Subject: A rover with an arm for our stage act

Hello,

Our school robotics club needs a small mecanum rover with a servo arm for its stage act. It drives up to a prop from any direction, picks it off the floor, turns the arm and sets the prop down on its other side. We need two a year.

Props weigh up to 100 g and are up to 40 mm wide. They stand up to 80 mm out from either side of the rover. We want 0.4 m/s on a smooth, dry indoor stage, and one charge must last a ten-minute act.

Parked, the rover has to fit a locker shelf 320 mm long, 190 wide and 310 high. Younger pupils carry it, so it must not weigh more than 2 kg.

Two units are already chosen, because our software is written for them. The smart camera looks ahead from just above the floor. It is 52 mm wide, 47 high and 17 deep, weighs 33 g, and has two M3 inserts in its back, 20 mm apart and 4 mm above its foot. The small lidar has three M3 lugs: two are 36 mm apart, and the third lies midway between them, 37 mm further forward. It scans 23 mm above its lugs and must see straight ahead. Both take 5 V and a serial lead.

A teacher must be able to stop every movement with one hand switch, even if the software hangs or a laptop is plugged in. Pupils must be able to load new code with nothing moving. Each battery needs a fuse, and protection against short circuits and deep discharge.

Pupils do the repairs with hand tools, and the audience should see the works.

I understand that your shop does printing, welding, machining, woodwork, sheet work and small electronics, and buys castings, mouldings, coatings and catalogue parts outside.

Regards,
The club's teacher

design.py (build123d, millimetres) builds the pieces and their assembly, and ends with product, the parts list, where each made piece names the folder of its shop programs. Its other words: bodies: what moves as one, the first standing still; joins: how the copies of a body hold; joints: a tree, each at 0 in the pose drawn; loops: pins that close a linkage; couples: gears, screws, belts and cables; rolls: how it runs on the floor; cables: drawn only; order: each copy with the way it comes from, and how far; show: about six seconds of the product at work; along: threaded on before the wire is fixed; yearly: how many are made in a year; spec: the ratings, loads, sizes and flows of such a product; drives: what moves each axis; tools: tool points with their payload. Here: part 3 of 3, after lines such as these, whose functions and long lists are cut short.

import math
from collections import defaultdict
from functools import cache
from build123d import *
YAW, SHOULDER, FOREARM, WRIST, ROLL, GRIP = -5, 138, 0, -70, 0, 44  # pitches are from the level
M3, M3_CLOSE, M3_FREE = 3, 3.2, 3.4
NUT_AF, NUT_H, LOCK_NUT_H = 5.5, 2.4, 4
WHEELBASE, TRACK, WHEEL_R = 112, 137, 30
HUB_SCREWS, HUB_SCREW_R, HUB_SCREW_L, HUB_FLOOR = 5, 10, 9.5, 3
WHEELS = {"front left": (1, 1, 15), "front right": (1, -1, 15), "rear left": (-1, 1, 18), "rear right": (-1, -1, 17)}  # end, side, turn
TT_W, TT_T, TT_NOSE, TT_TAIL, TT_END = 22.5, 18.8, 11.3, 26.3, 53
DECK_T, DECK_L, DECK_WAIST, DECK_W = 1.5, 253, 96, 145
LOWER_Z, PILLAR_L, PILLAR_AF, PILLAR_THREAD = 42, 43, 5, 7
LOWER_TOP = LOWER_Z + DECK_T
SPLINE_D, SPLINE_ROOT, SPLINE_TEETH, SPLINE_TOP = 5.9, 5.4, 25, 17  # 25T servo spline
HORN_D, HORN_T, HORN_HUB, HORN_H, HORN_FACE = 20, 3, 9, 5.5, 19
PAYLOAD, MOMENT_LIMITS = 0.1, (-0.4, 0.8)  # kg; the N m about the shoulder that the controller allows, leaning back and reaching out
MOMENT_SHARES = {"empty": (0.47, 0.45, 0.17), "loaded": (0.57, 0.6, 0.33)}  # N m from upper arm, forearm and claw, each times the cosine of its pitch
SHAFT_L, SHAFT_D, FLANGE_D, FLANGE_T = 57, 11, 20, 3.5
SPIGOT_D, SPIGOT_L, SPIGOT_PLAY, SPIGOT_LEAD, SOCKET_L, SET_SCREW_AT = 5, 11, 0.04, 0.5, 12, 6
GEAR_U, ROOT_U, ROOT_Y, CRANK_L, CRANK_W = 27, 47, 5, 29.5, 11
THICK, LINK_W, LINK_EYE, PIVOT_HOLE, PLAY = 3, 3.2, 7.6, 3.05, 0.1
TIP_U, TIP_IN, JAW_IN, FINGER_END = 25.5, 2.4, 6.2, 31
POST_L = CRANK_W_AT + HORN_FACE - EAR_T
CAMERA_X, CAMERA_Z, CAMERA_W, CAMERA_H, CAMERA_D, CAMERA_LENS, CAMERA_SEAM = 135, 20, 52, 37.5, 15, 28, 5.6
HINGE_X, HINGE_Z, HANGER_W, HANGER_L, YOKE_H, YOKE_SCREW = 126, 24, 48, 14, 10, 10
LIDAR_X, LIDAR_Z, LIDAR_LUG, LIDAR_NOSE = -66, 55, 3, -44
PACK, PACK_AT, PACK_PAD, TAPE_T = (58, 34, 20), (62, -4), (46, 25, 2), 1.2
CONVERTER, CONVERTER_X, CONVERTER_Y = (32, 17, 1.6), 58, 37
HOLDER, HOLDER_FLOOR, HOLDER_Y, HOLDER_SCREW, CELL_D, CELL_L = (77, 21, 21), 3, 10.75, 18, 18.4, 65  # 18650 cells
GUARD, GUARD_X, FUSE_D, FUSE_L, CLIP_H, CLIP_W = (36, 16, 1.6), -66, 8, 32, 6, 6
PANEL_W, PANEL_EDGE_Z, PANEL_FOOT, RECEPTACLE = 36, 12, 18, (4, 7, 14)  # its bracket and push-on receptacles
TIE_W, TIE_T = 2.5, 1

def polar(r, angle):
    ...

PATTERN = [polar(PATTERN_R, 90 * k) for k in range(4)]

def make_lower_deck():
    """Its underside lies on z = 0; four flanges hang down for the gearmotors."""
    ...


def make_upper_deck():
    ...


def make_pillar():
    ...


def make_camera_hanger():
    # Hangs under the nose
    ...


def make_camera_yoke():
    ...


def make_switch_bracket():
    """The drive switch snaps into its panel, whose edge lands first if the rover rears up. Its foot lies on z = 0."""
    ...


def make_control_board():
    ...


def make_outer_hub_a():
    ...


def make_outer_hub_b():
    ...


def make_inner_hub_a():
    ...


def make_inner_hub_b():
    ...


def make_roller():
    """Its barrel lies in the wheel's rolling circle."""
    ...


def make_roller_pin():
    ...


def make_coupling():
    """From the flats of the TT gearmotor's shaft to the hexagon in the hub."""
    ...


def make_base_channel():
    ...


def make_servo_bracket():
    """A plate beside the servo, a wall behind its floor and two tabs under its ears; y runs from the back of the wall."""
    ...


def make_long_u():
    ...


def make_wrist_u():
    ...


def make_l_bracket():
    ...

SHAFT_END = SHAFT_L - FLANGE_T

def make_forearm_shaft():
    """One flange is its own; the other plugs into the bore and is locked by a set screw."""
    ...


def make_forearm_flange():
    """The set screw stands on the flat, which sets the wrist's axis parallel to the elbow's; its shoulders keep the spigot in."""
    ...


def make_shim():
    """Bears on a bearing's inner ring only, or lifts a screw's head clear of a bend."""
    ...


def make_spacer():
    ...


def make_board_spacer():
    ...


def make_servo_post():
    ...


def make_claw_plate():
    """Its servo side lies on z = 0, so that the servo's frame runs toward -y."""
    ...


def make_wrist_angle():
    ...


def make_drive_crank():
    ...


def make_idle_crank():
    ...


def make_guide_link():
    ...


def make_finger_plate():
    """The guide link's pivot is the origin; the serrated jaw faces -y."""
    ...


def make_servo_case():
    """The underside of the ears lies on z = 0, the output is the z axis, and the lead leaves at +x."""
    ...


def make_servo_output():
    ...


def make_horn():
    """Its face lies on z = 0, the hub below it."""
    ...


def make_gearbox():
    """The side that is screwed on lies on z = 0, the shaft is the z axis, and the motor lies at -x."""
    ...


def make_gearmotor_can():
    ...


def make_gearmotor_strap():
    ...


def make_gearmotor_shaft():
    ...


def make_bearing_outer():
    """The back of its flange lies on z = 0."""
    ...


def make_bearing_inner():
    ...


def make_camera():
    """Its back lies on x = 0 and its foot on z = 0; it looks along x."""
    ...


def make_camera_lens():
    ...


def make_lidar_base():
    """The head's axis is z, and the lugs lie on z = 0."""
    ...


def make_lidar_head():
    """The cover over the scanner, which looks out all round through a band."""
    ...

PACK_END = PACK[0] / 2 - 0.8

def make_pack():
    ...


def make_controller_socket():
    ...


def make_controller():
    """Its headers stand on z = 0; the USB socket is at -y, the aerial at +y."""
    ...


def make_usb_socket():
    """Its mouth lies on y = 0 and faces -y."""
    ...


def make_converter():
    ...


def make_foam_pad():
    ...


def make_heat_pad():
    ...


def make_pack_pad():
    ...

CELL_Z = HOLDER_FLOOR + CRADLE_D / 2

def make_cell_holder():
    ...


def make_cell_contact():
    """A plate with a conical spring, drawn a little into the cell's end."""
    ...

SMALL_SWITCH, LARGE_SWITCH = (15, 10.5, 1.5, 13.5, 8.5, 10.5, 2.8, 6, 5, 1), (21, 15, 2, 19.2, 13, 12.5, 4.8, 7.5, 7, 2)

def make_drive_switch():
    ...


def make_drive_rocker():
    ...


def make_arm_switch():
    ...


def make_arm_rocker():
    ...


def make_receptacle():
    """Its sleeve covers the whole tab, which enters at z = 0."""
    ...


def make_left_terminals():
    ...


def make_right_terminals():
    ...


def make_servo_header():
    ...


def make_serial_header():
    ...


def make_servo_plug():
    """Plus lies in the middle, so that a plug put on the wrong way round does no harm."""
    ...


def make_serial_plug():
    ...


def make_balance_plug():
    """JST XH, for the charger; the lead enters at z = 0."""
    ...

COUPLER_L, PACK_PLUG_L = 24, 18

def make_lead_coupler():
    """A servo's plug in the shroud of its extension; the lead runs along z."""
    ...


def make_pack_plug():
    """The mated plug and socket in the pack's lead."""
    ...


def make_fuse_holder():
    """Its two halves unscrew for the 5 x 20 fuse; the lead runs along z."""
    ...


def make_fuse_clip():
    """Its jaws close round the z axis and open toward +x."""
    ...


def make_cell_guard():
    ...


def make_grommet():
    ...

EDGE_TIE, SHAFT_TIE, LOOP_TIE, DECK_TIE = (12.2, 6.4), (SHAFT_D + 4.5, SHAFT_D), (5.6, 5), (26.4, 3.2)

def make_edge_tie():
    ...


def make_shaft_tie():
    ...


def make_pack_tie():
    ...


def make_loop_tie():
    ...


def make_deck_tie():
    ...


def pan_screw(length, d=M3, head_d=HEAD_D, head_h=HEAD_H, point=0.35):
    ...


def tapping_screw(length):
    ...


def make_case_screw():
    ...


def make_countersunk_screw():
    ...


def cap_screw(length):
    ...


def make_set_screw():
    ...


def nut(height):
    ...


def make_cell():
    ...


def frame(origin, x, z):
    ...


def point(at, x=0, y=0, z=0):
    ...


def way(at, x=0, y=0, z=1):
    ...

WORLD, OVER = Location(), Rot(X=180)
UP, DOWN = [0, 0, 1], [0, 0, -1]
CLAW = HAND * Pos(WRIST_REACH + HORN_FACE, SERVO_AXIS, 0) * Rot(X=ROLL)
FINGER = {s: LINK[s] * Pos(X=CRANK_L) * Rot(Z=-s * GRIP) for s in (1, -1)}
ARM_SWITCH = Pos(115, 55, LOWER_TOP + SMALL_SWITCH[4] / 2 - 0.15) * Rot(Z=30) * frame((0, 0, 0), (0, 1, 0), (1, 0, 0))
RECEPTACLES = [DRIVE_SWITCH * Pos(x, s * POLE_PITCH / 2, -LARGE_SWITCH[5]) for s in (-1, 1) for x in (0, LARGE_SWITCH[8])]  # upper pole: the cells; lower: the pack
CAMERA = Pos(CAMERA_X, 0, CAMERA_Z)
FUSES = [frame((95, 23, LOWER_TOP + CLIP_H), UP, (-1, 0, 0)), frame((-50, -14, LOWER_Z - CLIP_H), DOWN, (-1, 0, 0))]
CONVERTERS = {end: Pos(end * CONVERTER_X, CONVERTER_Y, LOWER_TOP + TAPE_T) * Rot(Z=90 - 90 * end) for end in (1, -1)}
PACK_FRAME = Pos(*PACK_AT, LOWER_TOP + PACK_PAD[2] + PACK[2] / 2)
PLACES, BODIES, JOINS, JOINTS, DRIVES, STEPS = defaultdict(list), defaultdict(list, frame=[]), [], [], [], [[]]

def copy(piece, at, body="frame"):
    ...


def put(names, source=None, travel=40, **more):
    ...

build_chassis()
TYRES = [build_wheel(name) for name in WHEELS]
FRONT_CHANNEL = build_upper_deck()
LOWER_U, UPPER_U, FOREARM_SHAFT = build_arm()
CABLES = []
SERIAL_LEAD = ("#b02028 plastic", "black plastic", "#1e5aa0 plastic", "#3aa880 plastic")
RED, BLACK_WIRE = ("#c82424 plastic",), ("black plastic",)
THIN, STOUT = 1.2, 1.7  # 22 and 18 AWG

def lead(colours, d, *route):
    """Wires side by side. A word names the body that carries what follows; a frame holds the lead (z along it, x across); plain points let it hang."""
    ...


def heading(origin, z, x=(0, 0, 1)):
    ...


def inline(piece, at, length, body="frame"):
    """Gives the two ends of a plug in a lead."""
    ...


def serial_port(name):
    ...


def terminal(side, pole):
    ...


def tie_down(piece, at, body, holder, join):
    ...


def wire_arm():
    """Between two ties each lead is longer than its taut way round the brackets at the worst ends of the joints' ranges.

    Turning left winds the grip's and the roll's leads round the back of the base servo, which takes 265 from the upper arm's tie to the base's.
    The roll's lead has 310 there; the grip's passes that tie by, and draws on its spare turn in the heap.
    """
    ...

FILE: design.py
def wire_chassis():
    # The converters are alike and face opposite ways, so plus is the inner row of pads on the front one and the outer row on the rear one
    pad = lambda end, x, y: CONVERTERS[end] * Pos(14.3 * x, -5 * y, CONVERTER[2])  # x: 1 is the input; y: 1 is plus
    tab = lambda at, sizes, k: at * Pos(k * sizes[8], 0, -sizes[5] - sizes[7])
    cell = lambda x, y: frame((x * HOLDER[0] / 2, y * HOLDER_Y, LOWER_Z - CELL_Z), (0, 1, 0), (x, 0, 0))
    pack_end = lambda y: PACK_FRAME * frame((PACK_END, y, 0), UP, (1, 0, 0))
    receptacle = lambda k: RECEPTACLES[k] * Pos(Z=-RECEPTACLE[2])
    plug_in, plug_out = inline("Pack plug", heading((91, 37, 67), (9, 12, -2), (4, -3, 0)), PACK_PLUG_L)
    lead(BLACK_WIRE + RED, STOUT, "frame", pack_end(13), (98, 12, 57), (98, 20, 63), (89, 23, 68), (86, 30, 68), plug_in)
    balance = heading((138, -6, 61.5), (9, -4, 0), (0, 1, 0))
    put(copy("Balance plug", balance), UP, 15)  # it hangs over the camera, where the charger reaches it
    lead(RED + 3 * BLACK_WIRE, THIN, "frame", pack_end(-13), (104, -16, 56), (116, -8, 59), (127, -4, 61), balance)
    fuse_in, fuse_out = FUSES[0], FUSES[0] * Pos(Z=FUSE_L)
    lead(RED, STOUT, "frame", plug_out * Pos(X=2.5), (111, 53, 61), (116, 48, 56), (110, 33, 52), (103, 24.5, 50), fuse_in)
    # The pack's plus runs over the board, under the lidar and through the grommet to the drive switch's second pole, and back beside itself
    aft = [(40, 22.5, 55), (26, 22.3, 57), (12, 17.5, 58), (-10, 12, 57), (-32, 10, 56), (-43, 8, 51), (-53, 3, 47), (-68, -1, 47.5), (-82, -3, 50)]
    lead(RED, STOUT, "frame", fuse_out, (53, 23, 51), *aft, (-88, -2.5, 52), (-96.5, -3.5, 45), (-93.5, -7, 38.5), (-90, -7.5, 37), (-86, -4.5, 30), receptacle(2))
    lead(RED, STOUT, "frame", receptacle(3) * OVER, (-83, 4.5, 22), (-80, 1.5, 23.5), (-80, -2.5, 29.5), (-87, -2.5, 35), (-93.5, -1, 37), (-97, 1, 45.5), (-94, 0.5, 50),
         *[(x, y + 1.9, z + 0.5) for x, y, z in aft[::-1]], (54, 26, 57), (68, 27, 59), (80, 29, 56), (88, 35, 50), (93, 42, 48), tab(ARM_SWITCH, SMALL_SWITCH, 0))
    lead(RED, STOUT, "frame", tab(ARM_SWITCH, SMALL_SWITCH, 1) * OVER, (92, 45, 52), (86, 35, 58), (75, 32, 56), pad(1, 1, 1) * OVER)
    lead(BLACK_WIRE, STOUT, "frame", plug_out * Pos(X=-2.5), (106, 62, 63), (107, 61, 55.5), (96, 52, 55), (81, 48, 57), (73.5, 43, 55), pad(1, 1, -1) * OVER)
    lead(RED, STOUT, "frame", cell(1, 1), (47, 6, 31), (47, -6, 31), cell(1, -1) * OVER)
    guard = lambda x, y: Pos(GUARD_X + x, y, LOWER_Z - TAPE_T - GUARD[2])
    fuse_in, fuse_out = FUSES[1], FUSES[1] * Pos(Z=FUSE_L)
    lead(RED, STOUT, "frame", cell(-1, -1), fuse_in)
    lead(RED, STOUT, "frame", fuse_out, (-85.8, -12.4, 36.3), (-87.4, -8.7, 37.2), (-85.6, -5, 38), guard(-15, -3.5) * Pos(Z=-STOUT / 2) * Rot(Y=90))
    lead(BLACK_WIRE, STOUT, "frame", cell(-1, 1), (-47, 8, 31.5), guard(15, 5.5))
    lead(("white plastic",), THIN, "frame", cell(1, 1) * Pos(Y=3), (44, 16, 35), (39, 22.5, 38), (28, 22.8, 37), (0, 22.5, 38), (-28, 22.8, 37), (-41, 21, 36), (-46, 12, 35), (-48, 3, 33), guard(15, 0))
    lead(RED, STOUT, "frame", guard(-7, 0) * OVER, (-79, 0.5, 32.5), receptacle(0))
    lead(RED, STOUT, "frame", receptacle(1) * OVER, (-87, 11, 31.5), (-87.5, 18.5, 33.5), (-100, 19.5, 36), (-101.5, 8, 37.5), (-97, 5, 42), (-92.5, 13, 52),
         (-90, 32, 58), (-78, 41, 58), pad(-1, 1, 1) * OVER)
    lead(BLACK_WIRE, STOUT, "frame", guard(-7, 5.5) * OVER, (-78.5, 3.5, 33), (-82.5, 2.5, 33.5), (-92.5, 3.5, 44.5), (-90, 13.5, 49), (-87, 25, 54), (-76, 31, 55), pad(-1, 1, -1) * OVER)
    for end, plus, minus in ((1, 1, 2), (-1, 10, 9)):
        for colour, y, pole in ((RED, 1, plus), (BLACK_WIRE, -1, minus)):
            x = point(terminal(1, pole))[0]
            lead(colour, STOUT, "frame", pad(end, -1, y), (end * 42, CONVERTER_Y + 3 - 4 * y * end, 55 - y), (x + end * (13 + y), 49.5 - y, 58 - 2 * y), (x + end * 4, 50.5 - y, 55.5 - y / 2), terminal(1, pole))
    for name, poles in {"front left": (4, 5), "rear left": (7, 6), "front right": (6, 5), "rear right": (3, 4)}.items():
        end, side, _ = WHEELS[name]
        for colour, pole, rise in zip((RED, BLACK_WIRE), poles, (4, -4)):
            x = point(terminal(side, pole))[0]
            solder = frame((end * (WHEELBASE / 2 + 5 - TT_END), side * (DECK_WAIST / 2 - TT_T / 2 - 9.2), WHEEL_R + rise), (1, 0, 0), (0, side, 0))
            lead(colour, THIN, "frame", terminal(side, pole) * OVER, (x, side * 47, 53), (0.5 * x + end * 0.5, side * 47.6, 43), (end * 1.5, side * 44, 35 + rise / 2),
                 heading((end * 0.7, side * 29, WHEEL_R + rise), (0, -side, 0), (1, 0, 0)), heading((end * 4.35, side * 25.3, WHEEL_R + rise), (end, 0, 0), (0, 1, 0)), solder)
    knot = heading((111, -43, LOWER_TOP + TIE_T + LOOP_TIE[0] / 2), (7, 2, 0))
    put(copy("Loop tie", knot), in_place="tied")  # round the camera lead's spare length, which is folded twice
    tie_down("Deck tie", frame((72, -37.8, LOWER_Z + DECK_TIE[1] / 2), (-5, 8, 0), (8, 5, 0)), "frame", "Lower deck-1", "tie")
    lead(SERIAL_LEAD, THIN, "frame", CAMERA * frame((0, -22, 30), (0, 0, 1), (-1, 0, 0)), (127, -26, 50), (119, -37, 48.5), knot * Pos(Y=-1.5) * OVER,
         (102, -43, 49.5), (93, -44, 53), (88, -49, 54.5), (93, -53, 53), (102, -47, 49.5), knot, (119, -40, 47.5), (126, -35.5, 47.5), (131, -40, 47.5), (126, -44.5, 47.5), (119, -43, 47.5),
         knot * Pos(Y=1.5) * OVER, (103, -46, 46.5), (95, -41, 46), (84, -35, 45.5), heading((72, -38, LOWER_TOP + 0.8), (-1, -0.1, 0), (0, 1, 0)), (56, -38, 46.5), (42, -38, 55), (36, -38, 67),
         (28, -36, 70), serial_port("camera"))
    lead(SERIAL_LEAD, THIN, "frame", frame((LIDAR_X + 10, 8, LIDAR_Z), (0, 1, 0), DOWN), (-52, 12, 48), (-45, 19, 50), (-43, 23, 60), (-39.5, 28.5, 69), (-33, 33, 68.5), serial_port("lidar"))


wire_arm()
wire_chassis()

if __name__ == "__main__":
    assembly = Compound(children=[
        *[at * make_lower_deck() for at in PLACES["Lower deck"]],  # Lower deck
        *[at * make_gearmotor_shaft() for at in PLACES["Gearmotor shaft"]],  # Gearmotor shaft
        *[at * make_gearbox() for at in PLACES["Gearbox"]],  # Gearbox
        *[at * make_gearmotor_can() for at in PLACES["Gearmotor can"]],  # Gearmotor can
        *[at * make_gearmotor_strap() for at in PLACES["Gearmotor strap"]],  # Gearmotor strap
        *[at * pan_screw(25) for at in PLACES["Screw M3x25"]],  # Screw M3x25
        *[at * nut(LOCK_NUT_H) for at in PLACES["Lock nut"]],  # Lock nut
        *[at * make_cell_contact() for at in PLACES["Cell contact"]],  # Cell contact
        *[at * make_cell_holder() for at in PLACES["Cell holder"]],  # Cell holder
        *[at * make_countersunk_screw() for at in PLACES["Countersunk screw M3x6"]],  # Countersunk screw M3x6
        *[at * nut(NUT_H) for at in PLACES["Nut"]],  # Nut
        *[at * make_board_spacer() for at in PLACES["Board spacer"]],  # Board spacer
        *[at * make_control_board() for at in PLACES["Control board"]],  # Control board
        *[at * make_left_terminals() for at in PLACES["Left terminals"]],  # Left terminals
        *[at * make_right_terminals() for at in PLACES["Right terminals"]],  # Right terminals
        *[at * make_servo_header() for at in PLACES["Servo header"]],  # Servo header
        *[at * make_serial_header() for at in PLACES["Serial header"]],  # Serial header
        *[at * make_controller_socket() for at in PLACES["Controller socket"]],  # Controller socket
        *[at * make_controller() for at in PLACES["Controller"]],  # Controller
        *[at * make_usb_socket() for at in PLACES["USB socket"]],  # USB socket
        *[at * pan_screw(10) for at in PLACES["Screw M3x10"]],  # Screw M3x10
        *[at * make_servo_plug() for at in PLACES["Servo plug"]],  # Servo plug
        *[at * make_serial_plug() for at in PLACES["Serial plug"]],  # Serial plug
        *[at * make_grommet() for at in PLACES["Grommet"]],  # Grommet
        *[at * make_heat_pad() for at in PLACES["Heat pad"]],  # Heat pad
        *[at * make_foam_pad() for at in PLACES["Foam pad"]],  # Foam pad
        *[at * make_converter() for at in PLACES["Converter"]],  # Converter
        *[at * make_cell_guard() for at in PLACES["Cell guard"]],  # Cell guard
        *[at * make_switch_bracket() for at in PLACES["Switch bracket"]],  # Switch bracket
        *[at * make_arm_switch() for at in PLACES["Arm switch"]],  # Arm switch
        *[at * make_arm_rocker() for at in PLACES["Arm rocker"]],  # Arm rocker
        *[at * make_drive_switch() for at in PLACES["Drive switch"]],  # Drive switch
        *[at * make_drive_rocker() for at in PLACES["Drive rocker"]],  # Drive rocker
        *[at * make_receptacle() for at in PLACES["Receptacle"]],  # Receptacle
        *[at * pan_screw(20) for at in PLACES["Screw M3x20"]],  # Screw M3x20
        *[at * make_lidar_base() for at in PLACES["Lidar base"]],  # Lidar base
        *[at * make_lidar_head() for at in PLACES["Lidar head"]],  # Lidar head
        *[at * make_fuse_clip() for at in PLACES["Fuse clip"]],  # Fuse clip
        *[at * make_fuse_holder() for at in PLACES["Fuse holder"]],  # Fuse holder
        *[at * make_camera_hanger() for at in PLACES["Camera hanger"]],  # Camera hanger
        *[at * pan_screw(6) for at in PLACES["Screw M3x6"]],  # Screw M3x6
        *[at * make_camera() for at in PLACES["Camera"]],  # Camera
        *[at * make_camera_lens() for at in PLACES["Camera lens"]],  # Camera lens
        *[at * make_camera_yoke() for at in PLACES["Camera yoke"]],  # Camera yoke
        *[at * pan_screw(8) for at in PLACES["Screw M3x8"]],  # Screw M3x8
        *[at * make_pillar() for at in PLACES["Pillar"]],  # Pillar
        *[at * make_cell() for at in PLACES["Cell"]],  # Cell
        *[at * make_inner_hub_a() for at in PLACES["Inner hub A"]],  # Inner hub A
        *[at * make_roller_pin() for at in PLACES["Roller pin"]],  # Roller pin
        *[at * make_roller() for at in PLACES["Roller"]],  # Roller
        *[at * make_outer_hub_a() for at in PLACES["Outer hub A"]],  # Outer hub A
        *[at * tapping_screw(HUB_SCREW_L) for at in PLACES["Tapping screw 2.2x9.5"]],  # Tapping screw 2.2x9.5
        *[at * make_coupling() for at in PLACES["Coupling"]],  # Coupling
        *[at * tapping_screw(19) for at in PLACES["Tapping screw 2.2x19"]],  # Tapping screw 2.2x19
        *[at * make_inner_hub_b() for at in PLACES["Inner hub B"]],  # Inner hub B
        *[at * make_outer_hub_b() for at in PLACES["Outer hub B"]],  # Outer hub B
        *[at * make_base_channel() for at in PLACES["Base channel"]],  # Base channel
        *[at * make_servo_bracket() for at in PLACES["Servo bracket"]],  # Servo bracket
        *[at * make_upper_deck() for at in PLACES["Upper deck"]],  # Upper deck
        *[at * pan_screw(12) for at in PLACES["Screw M3x12"]],  # Screw M3x12
        *[at * make_pack_pad() for at in PLACES["Pack pad"]],  # Pack pad
        *[at * make_pack() for at in PLACES["Pack"]],  # Pack
        *[at * make_pack_tie() for at in PLACES["Pack tie"]],  # Pack tie
        *[at * make_servo_case() for at in PLACES["Servo case"]],  # Servo case
        *[at * make_servo_output() for at in PLACES["Servo output"]],  # Servo output
        *[at * make_case_screw() for at in PLACES["Servo case screw"]],  # Servo case screw
        *[at * make_servo_case() for at in PLACES["Lift servo case"]],  # Lift servo case
        *[at * make_servo_output() for at in PLACES["Lift servo output"]],  # Lift servo output
        *[at * make_case_screw() for at in PLACES["Lift servo case screw"]],  # Lift servo case screw
        *[at * make_horn() for at in PLACES["Horn"]],  # Horn
        *[at * pan_screw(5) for at in PLACES["Screw M3x5"]],  # Screw M3x5
        *[at * make_long_u() for at in PLACES["Long U"]],  # Long U
        *[at * make_bearing_outer() for at in PLACES["Bearing outer ring"]],  # Bearing outer ring
        *[at * make_bearing_inner() for at in PLACES["Bearing inner ring"]],  # Bearing inner ring
        *[at * make_shim() for at in PLACES["Shim"]],  # Shim
        *[at * make_forearm_shaft() for at in PLACES["Forearm shaft"]],  # Forearm shaft
        *[at * make_forearm_flange() for at in PLACES["Forearm flange"]],  # Forearm flange

        *[at * make_set_screw() for at in PLACES["Set screw M3x4"]],  # Set screw M3x4
        *[at * pan_screw(6) for at in PLACES["Black screw M3x6"]],  # Black screw M3x6
        *[at * make_l_bracket() for at in PLACES["L bracket"]],  # L bracket
        *[at * make_wrist_u() for at in PLACES["Wrist U"]],  # Wrist U
        *[at * cap_screw(10) for at in PLACES["Cap screw M3x10"]],  # Cap screw M3x10
        *[at * nut(NUT_H) for at in PLACES["Black nut"]],  # Black nut
        *[at * make_claw_plate() for at in PLACES["Claw plate"]],  # Claw plate
        *[at * make_wrist_angle() for at in PLACES["Wrist angle"]],  # Wrist angle
        *[at * cap_screw(8) for at in PLACES["Cap screw M3x8"]],  # Cap screw M3x8
        *[at * make_servo_post() for at in PLACES["Servo post"]],  # Servo post
        *[at * make_drive_crank() for at in PLACES["Drive crank"]],  # Drive crank
        *[at * make_spacer() for at in PLACES["Spacer"]],  # Spacer
        *[at * make_idle_crank() for at in PLACES["Idle crank"]],  # Idle crank
        *[at * pan_screw(16) for at in PLACES["Screw M3x16"]],  # Screw M3x16
        *[at * make_finger_plate() for at in PLACES["Finger plate"]],  # Finger plate
        *[at * make_guide_link() for at in PLACES["Guide link"]],  # Guide link
        *[at * make_shaft_tie() for at in PLACES["Shaft tie"]],  # Shaft tie
        *[at * make_edge_tie() for at in PLACES["Edge tie"]],  # Edge tie
        *[at * make_lead_coupler() for at in PLACES["Lead coupler"]],  # Lead coupler
        *[at * make_pack_plug() for at in PLACES["Pack plug"]],  # Pack plug
        *[at * make_balance_plug() for at in PLACES["Balance plug"]],  # Balance plug
        *[at * make_loop_tie() for at in PLACES["Loop tie"]],  # Loop tie
        *[at * make_deck_tie() for at in PLACES["Deck tie"]],  # Deck tie
    ])


# ---------------------------------------------------------------- Product
def made(folder, material, finish, **more):
    return {"folder": folder, "material": material, "finish": finish, **more}


def bought(name, material, finish, grams, **more):
    return {"bought": name, "material": material, "finish": finish, "grams": grams, **more}


def tapped(start, end):
    return {"male": False, "d": M3, "pitch": 0.5, "from": list(start), "to": list(end)}


def upright_taps(spots, top, bottom):
    return [tapped((x, y, top), (x, y, bottom)) for x, y in spots]


SHEET, BAR = "aluminium 5052-H32", "aluminium 6061-T6"
BLACK, YELLOW = "#26282c anodised", "#f5b80a plastic"
SERVO = "hobby servo MG996R, 55 g, metal gears, 180 deg, 5 V, 0.95 N m and 1.7 A at stall"
LIFT_SERVO = "hobby servo standard 65 g, digital, steel gears, set to 180 deg, 3.2 N m at 7.4 V; on 5 V, 2.15 N m and 2.7 A at stall"
MECANUM = "mecanum wheel 60 x 30 with 9 rollers and a coupling for a TT gear motor, from a set of two left and two right"
PICO_NAME = "Raspberry Pi Pico W with headers, 5 V 0.5 W"
TT = "yellow plastic gear motor 1:48 with double shaft, 5 V 0.8 A at stall, 167 rpm"
BEARING = "flanged ball bearing F693ZZ, 3 x 8 x 4"
HOLDER_NAME = "cell holder 1 x 18650 with spring contacts and leads, 5 A"
CAMERA_NAME = "K210 smart camera with screen, serial port and M3 brass inserts, 5 V 1.2 W"
LIDAR_NAME = "small 2D lidar, 360 deg, its scanner under a cover, with serial port, 5 V 1.5 W"
SWITCH_SMALL = "mini rocker switch KCD11, 1-pole, 6 A"
SWITCH_LARGE = "rocker switch KCD1, 2-pole, 4 tabs, 10 A"
SET_SCREW_WAY = [(-r, 0, SHAFT_END - SET_SCREW_AT) for r in (SHAFT_D / 2, SPIGOT_D / 2)]
OUTPUT_THREAD = upright_taps([(0, 0)], SPLINE_TOP, SPLINE_TOP - 6)

PIECES = {
    "Lower deck": made("lower_deck", SHEET, "aluminium"),
    "Upper deck": made("upper_deck", SHEET, "aluminium"),
    "Pillar": made("pillar", "brass C360", "brass", threads=upright_taps([(0, 0)], 0, PILLAR_THREAD) + upright_taps([(0, 0)], PILLAR_L, PILLAR_L - PILLAR_THREAD)),
    "Camera hanger": made("camera_hanger", SHEET, BLACK),
    "Camera yoke": made("camera_yoke", SHEET, BLACK),
    "Switch bracket": made("switch_bracket", SHEET, "aluminium"),
    "Control board": made("control_board", "FR4", "black plastic"),
    "Base channel": made("base_channel", SHEET, BLACK),
    "Servo bracket": made("servo_bracket", SHEET, BLACK),
    "Long U": made("long_u", SHEET, BLACK),
    "Wrist U": made("wrist_u", SHEET, BLACK),
    "L bracket": made("l_bracket", SHEET, BLACK),
    "Forearm shaft": made("forearm_shaft", BAR, "aluminium", threads=[*upright_taps(PATTERN, 0, FLANGE_T), tapped(*SET_SCREW_WAY)]),
    "Forearm flange": made("forearm_flange", BAR, "aluminium", threads=upright_taps(PATTERN, 0, FLANGE_T)),
    "Shim": made("shim", BAR, "aluminium"),
    "Spacer": made("spacer", BAR, "aluminium"),
    "Board spacer": made("board_spacer", BAR, "aluminium"),
    "Servo post": made("servo_post", BAR, BLACK, threads=upright_taps([(0, 0)], 0, POST_L)),
    "Claw plate": made("claw_plate", SHEET, BLACK),
    "Wrist angle": made("wrist_angle", SHEET, BLACK),
    "Drive crank": made("drive_crank", SHEET, BLACK),
    "Idle crank": made("idle_crank", SHEET, BLACK),
    "Guide link": made("guide_link", SHEET, BLACK),
    "Finger plate": made("finger_plate", SHEET, BLACK),
    "Servo case": bought(SERVO, "pa6, glass-filled", "black plastic", 52.5),
    "Servo output": bought(SERVO, "brass", "brass", 2, threads=OUTPUT_THREAD),
    "Servo case screw": bought(SERVO, "steel", "zinc steel", 0.12),
    "Lift servo case": bought(LIFT_SERVO, "pa6, glass-filled", "black plastic", 62.5),
    "Lift servo output": bought(LIFT_SERVO, "steel", "steel", 2, threads=OUTPUT_THREAD),
    "Lift servo case screw": bought(LIFT_SERVO, "steel", "zinc steel", 0.12),
    "Horn": bought("aluminium servo disc horn 20 mm, 25 teeth, four M3 holes on a 14 circle", "aluminium", "aluminium", 2.5, threads=upright_taps(PATTERN, 0, -HORN_T)),
    **{f"{half} hub {letter}": bought(MECANUM, "abs", YELLOW, 9) for half in ("Inner", "Outer") for letter in "AB"},
    "Roller": bought(MECANUM, "rubber", "black rubber", 1.9),
    "Roller pin": bought(MECANUM, "steel", "steel", 0.65),
    "Tapping screw 2.2x9.5": bought(MECANUM, "steel", "zinc steel", 0.35),
    "Coupling": bought(MECANUM, "pa66", "white plastic", 0.8),
    "Gearbox": bought(TT, "abs", "yellow plastic", 12),
    "Gearmotor can": bought(TT, "zinc steel", "zinc steel", 17),
    "Gearmotor strap": bought(TT, "pc", "clear", 0.4, flexible=True),
    "Gearmotor shaft": bought(TT, "nylon", "white plastic", 1.2),
    "Bearing outer ring": bought(BEARING, "bearing steel", "steel", 0.7),
    "Bearing inner ring": bought(BEARING, "bearing steel", "steel", 0.25),
    "Camera": bought(CAMERA_NAME, "abs", "black plastic", 32, threads=[tapped((0, y, HINGE_Z - CAMERA_Z), (6, y, HINGE_Z - CAMERA_Z)) for y in (YOKE_SCREW, -YOKE_SCREW)]),
    "Camera lens": bought(CAMERA_NAME, "glass", "#0a0c14 plastic", 1),
    "Lidar base": bought(LIDAR_NAME, "abs", "black plastic", 30),
    "Lidar head": bought(LIDAR_NAME, "pc", "black plastic", 15),
    "Pack": bought("lithium polymer pack 3S, 11.1 V, 900 mAh, with 8 A protection circuit, power lead and balance lead", "lithium polymer", "#c4d6e2 plastic", 78),
    "Cell": {"bought": "CELL 18650", "finish": "#3a6ea5 plastic", "grams": 46},
    "Cell holder": bought(HOLDER_NAME, "pp", "black plastic", 7),
    "Cell contact": bought(HOLDER_NAME, "spring steel", "nickel", 0.4, flexible=True),
    "Cell guard": bought("protection board for 2 lithium cells in series, 8 A, against deep discharge, overcharge and short circuit", "FR4", "green plastic", 3),
    "Fuse holder": bought("in-line holder with fuse 5 x 20, T 5 A", "pa66", "black plastic", 4),
    "Fuse clip": bought("self-adhesive nylon clip for 8 mm", "pa66", "black plastic", 0.3, flexible=True),
    "Grommet": bought("rubber grommet for a 19 hole in 1.5 sheet", "rubber", "black rubber", 0.9),
    "Converter": bought("step-down converter module, 6-24 V in, 5 V 8 A out, current limited", "FR4", "#3c4046 plastic", 9),
    "Heat pad": bought("self-adhesive thermal pad 1.2 mm, 32 x 17, 1.5 W/mK, insulating, to 150 C", "silicone", "grey rubber", 1.5),
    "Foam pad": bought("double-sided foam tape 1.2 mm, 36 x 16", "foam", "grey foam", 0.2),
    "Pack pad": bought("self-adhesive hook-and-loop tape, 46 x 25", "pa66", "black plastic", 0.8),
    "Arm switch": bought(SWITCH_SMALL, "pa66", "black plastic", 1.5),
    "Arm rocker": bought(SWITCH_SMALL, "pa66", "black plastic", 0.4),
    "Drive switch": bought(SWITCH_LARGE, "pa66", "black plastic", 3),
    "Drive rocker": bought(SWITCH_LARGE, "pa66", "black plastic", 1),
    "Receptacle": bought("fully insulated push-on receptacle 4.8 x 0.8, 10 A", "pa66", "red plastic", 0.6),
    "Controller": bought(PICO_NAME, "FR4", "green plastic", 5.7),
    "USB socket": bought(PICO_NAME, "stainless steel", "stainless steel", 0.3),
    "Controller socket": bought("pin header, female 1x20, 2.54 mm pitch, 8.5 mm high", "pbt", "black plastic", 1.5),
    "Left terminals": bought("screw terminal strip, 10 poles, 3.5 pitch, 17 A", "pa66", "#58b878 plastic", 5),
    "Right terminals": bought("screw terminal strip, 8 poles, 3.5 pitch, 17 A", "pa66", "#58b878 plastic", 4),
    "Servo header": bought("3-pin servo header, 2.54 pitch, 3 A", "pbt", "black plastic", 0.2),
    "Serial header": bought("keyed JST XH header, 4 pins, 2.5 pitch, 3 A", "pa66", "black plastic", 0.4),
    "Servo plug": bought("3-pin servo plug, 2.54 pitch, 3 A", "pbt", "black plastic", 0.5),
    "Serial plug": bought("keyed JST XH plug, 4 pins, 2.5 pitch, 3 A", "pa66", "black plastic", 0.6),
    "Lead coupler": bought("servo plug in its extension's socket, 3 pins, 3 A", "pbt", "black plastic", 1.2),
    "Pack plug": bought("keyed 2-pole battery plug in its socket, 15 A", "pa66", "red plastic", 2),
    "Balance plug": bought("keyed JST XH plug of the balance lead, 4 pins, 2.5 pitch, 3 A", "pa66", "white plastic", 0.6),
    "Loop tie": bought("nylon cable tie, 2.5 wide, 60 long", "pa66", "black plastic", 0.1, flexible=True),
    "Deck tie": bought("nylon cable tie, 2.5 wide, 100 long", "pa66", "black plastic", 0.2, flexible=True),
    "Edge tie": bought("nylon cable tie, 2.5 wide, 60 long", "pa66", "black plastic", 0.2, flexible=True),
    "Shaft tie": bought("nylon cable tie, 2.5 wide, 100 long", "pa66", "black plastic", 0.2, flexible=True),
    "Pack tie": bought("releasable nylon cable tie, 3.6 wide, 200 long", "pa66", "yellow plastic", 0.7, flexible=True),
    **{f"Screw M3x{length}": {"bought": f"ISO7045 M3x{length}"} for length in (5, 6, 8, 10, 12, 16, 20, 25)},
    "Black screw M3x6": {"bought": "ISO7045 M3x6", "finish": "blackened steel"},
    "Tapping screw 2.2x19": {"bought": "TAPPING 2.2x19"},
    "Countersunk screw M3x6": {"bought": "ISO10642 M3x6"},
    "Cap screw M3x8": {"bought": "ISO4762 M3x8", "finish": "blackened steel"},
    "Cap screw M3x10": {"bought": "ISO4762 M3x10"},
    "Set screw M3x4": {"bought": "ISO4026 M3x4"},
    "Nut": {"bought": "ISO4032 M3"},
    "Black nut": {"bought": "ISO4032 M3", "finish": "blackened steel"},
    "Lock nut": {"bought": "ISO10511 M3"},
}

product = {
    "name": "Mecanum rover with six-servo arm",
    "yearly": 2,  # a school club builds them for its stage act
    "pieces": PIECES,
    "bodies": dict(BODIES),
    "joins": JOINS,
    "joints": sorted(JOINTS, key=lambda joint: ["frame", "turret", "upper arm", "forearm", "wrist", "claw", joint["on"]].index(joint["on"])),
    "couples": [{"follows": "right crank", "drive": "grip", "ratio": -1, "between": ["Idle crank-1", "Drive crank-1"]}],
    "loops": [{"between": [f"{side} finger", f"{side} link"], "at": point(FINGER[s]), "axis": way(CLAW)} for s, side in ((1, "left"), (-1, "right"))],
    "rolls": {"along": [1, 0, 0], "wheels": TYRES},  # it also runs sideways and turns on the spot
    "drives": DRIVES,
    # The ranges are the servos' own. On this short wheelbase not every pose in them stands: the empty arm laid back over the tail tips the rover, and so do
    #   25 g at full stretch (100 g there would ask 1.5 N m of the shoulder). The controller therefore sums the moment for each step of a move, and keeps
    #   it in the load chart. At any turn of the base the centre of mass then stays 17 inside the rear axle, 20 inside the front one and 9 inside the
    #   rollers' innermost contact, which bears 0.6 m/s2; the wheels are ramped to the margin. Shoulder, elbow and wrist are asked 0.82, 0.93 and 0.33 N m
    "tools": [{"on": "Claw plate-1", "at": point(CLAW, ROOT_U + polar(CRANK_L, GRIP)[0] + TIP_U, 0, -THICK), "payload_kg": PAYLOAD,
               "load_chart": {"shoulder_newton_metres": list(MOMENT_LIMITS), **{state: list(shares) for state, shares in MOMENT_SHARES.items()}}}],
    # Arm rail: protected 11.1 V pack > pack plug > 5 A fuse > drive switch, lower pole > arm switch > front converter, 5 V 8 A (4 A from the pack) > left
    #   terminals 1, 2 > six resettable fuses (hold 1.5 A, trip at 3) > six servo headers. Each servo has its driver and potentiometer inside, and gets its pulse
    #   from the microcontroller by its three-wire lead and extension. They are started one after another, and the grip presses with its rated torque. Carrying
    #   takes 3.8 A at most, and 6.9 A with shoulder and elbow both stalled. The converter then loses 2 to 4 W through its pad into the deck, and runs 12 to 25 C
    #   over the room. The pack is charged by its own plug and its balance plug, which both hang at the nose.
    # Drive rail: two 18650 cells in series, 7.6 V > 5 A fuse > cell guard (the white wire senses their middle) > drive switch, upper pole > rear converter,
    #   5 V 8 A > left terminals 10, 9 > microcontroller, two dual bridges (1.5 A a channel, short-circuit proof), camera and lidar (0.3 A each, by resettable
    #   fuses of 0.5 A and the four-wire serial leads). The gearmotors (0.8 A at stall) hang on left terminals 4 to 7 and right terminals 3 to 6; all of it takes
    #   3.6 A from the cells at most. The grounds meet on the board.
    # Stop: either rocker alone cuts all ten drives, without the program and with the USB lead in or out. The drive switch at the tail opens both rails.
    #   The arm switch on the front left wing opens the arm rail, from which the bridges take their enable: the wheels are off within 0.2 s, and the logic stays
    #   on. There are no brakes or wheel encoders
    # The lidar scans over the pack and the leads; ahead it is clear for 10 degrees to each side.
    "cables": CABLES,
    "order": STEPS[0],
    "show": [
        {"move": {"roll": 150, "wrist": 45, "elbow": 25}, "seconds": 0.9},
        {"move": {"base": 55, "shoulder": -25, "elbow": 45, "wrist": 30, "grip": 12}, "seconds": 0.7},
        {"move": {"shoulder": -70, "elbow": 30}, "seconds": 0.7},
        {"move": {"grip": -41}, "seconds": 0.4},
        {"move": {"shoulder": -25, "elbow": 55, "wrist": -28}, "seconds": 0.9},
        {"move": {"roll": 0, "base": -45, "wrist roll": 85}, "seconds": 1.0},
        {"move": {"shoulder": -70, "elbow": 30, "wrist": 30, "wrist roll": 0}, "seconds": 0.9},
        {"move": {"grip": 0}, "seconds": 0.3},
        {"move": {"shoulder": -25, "elbow": 45, "wrist": 45}, "seconds": 0.5},
        {"move": {"base": 0, "shoulder": 0, "elbow": 25}, "seconds": 0.5},
        {"move": {"elbow": 0, "wrist": 0}, "seconds": 0.4},
    ],
    "spec": {"grams": 1700, "size": [283, 167, 273]},
}
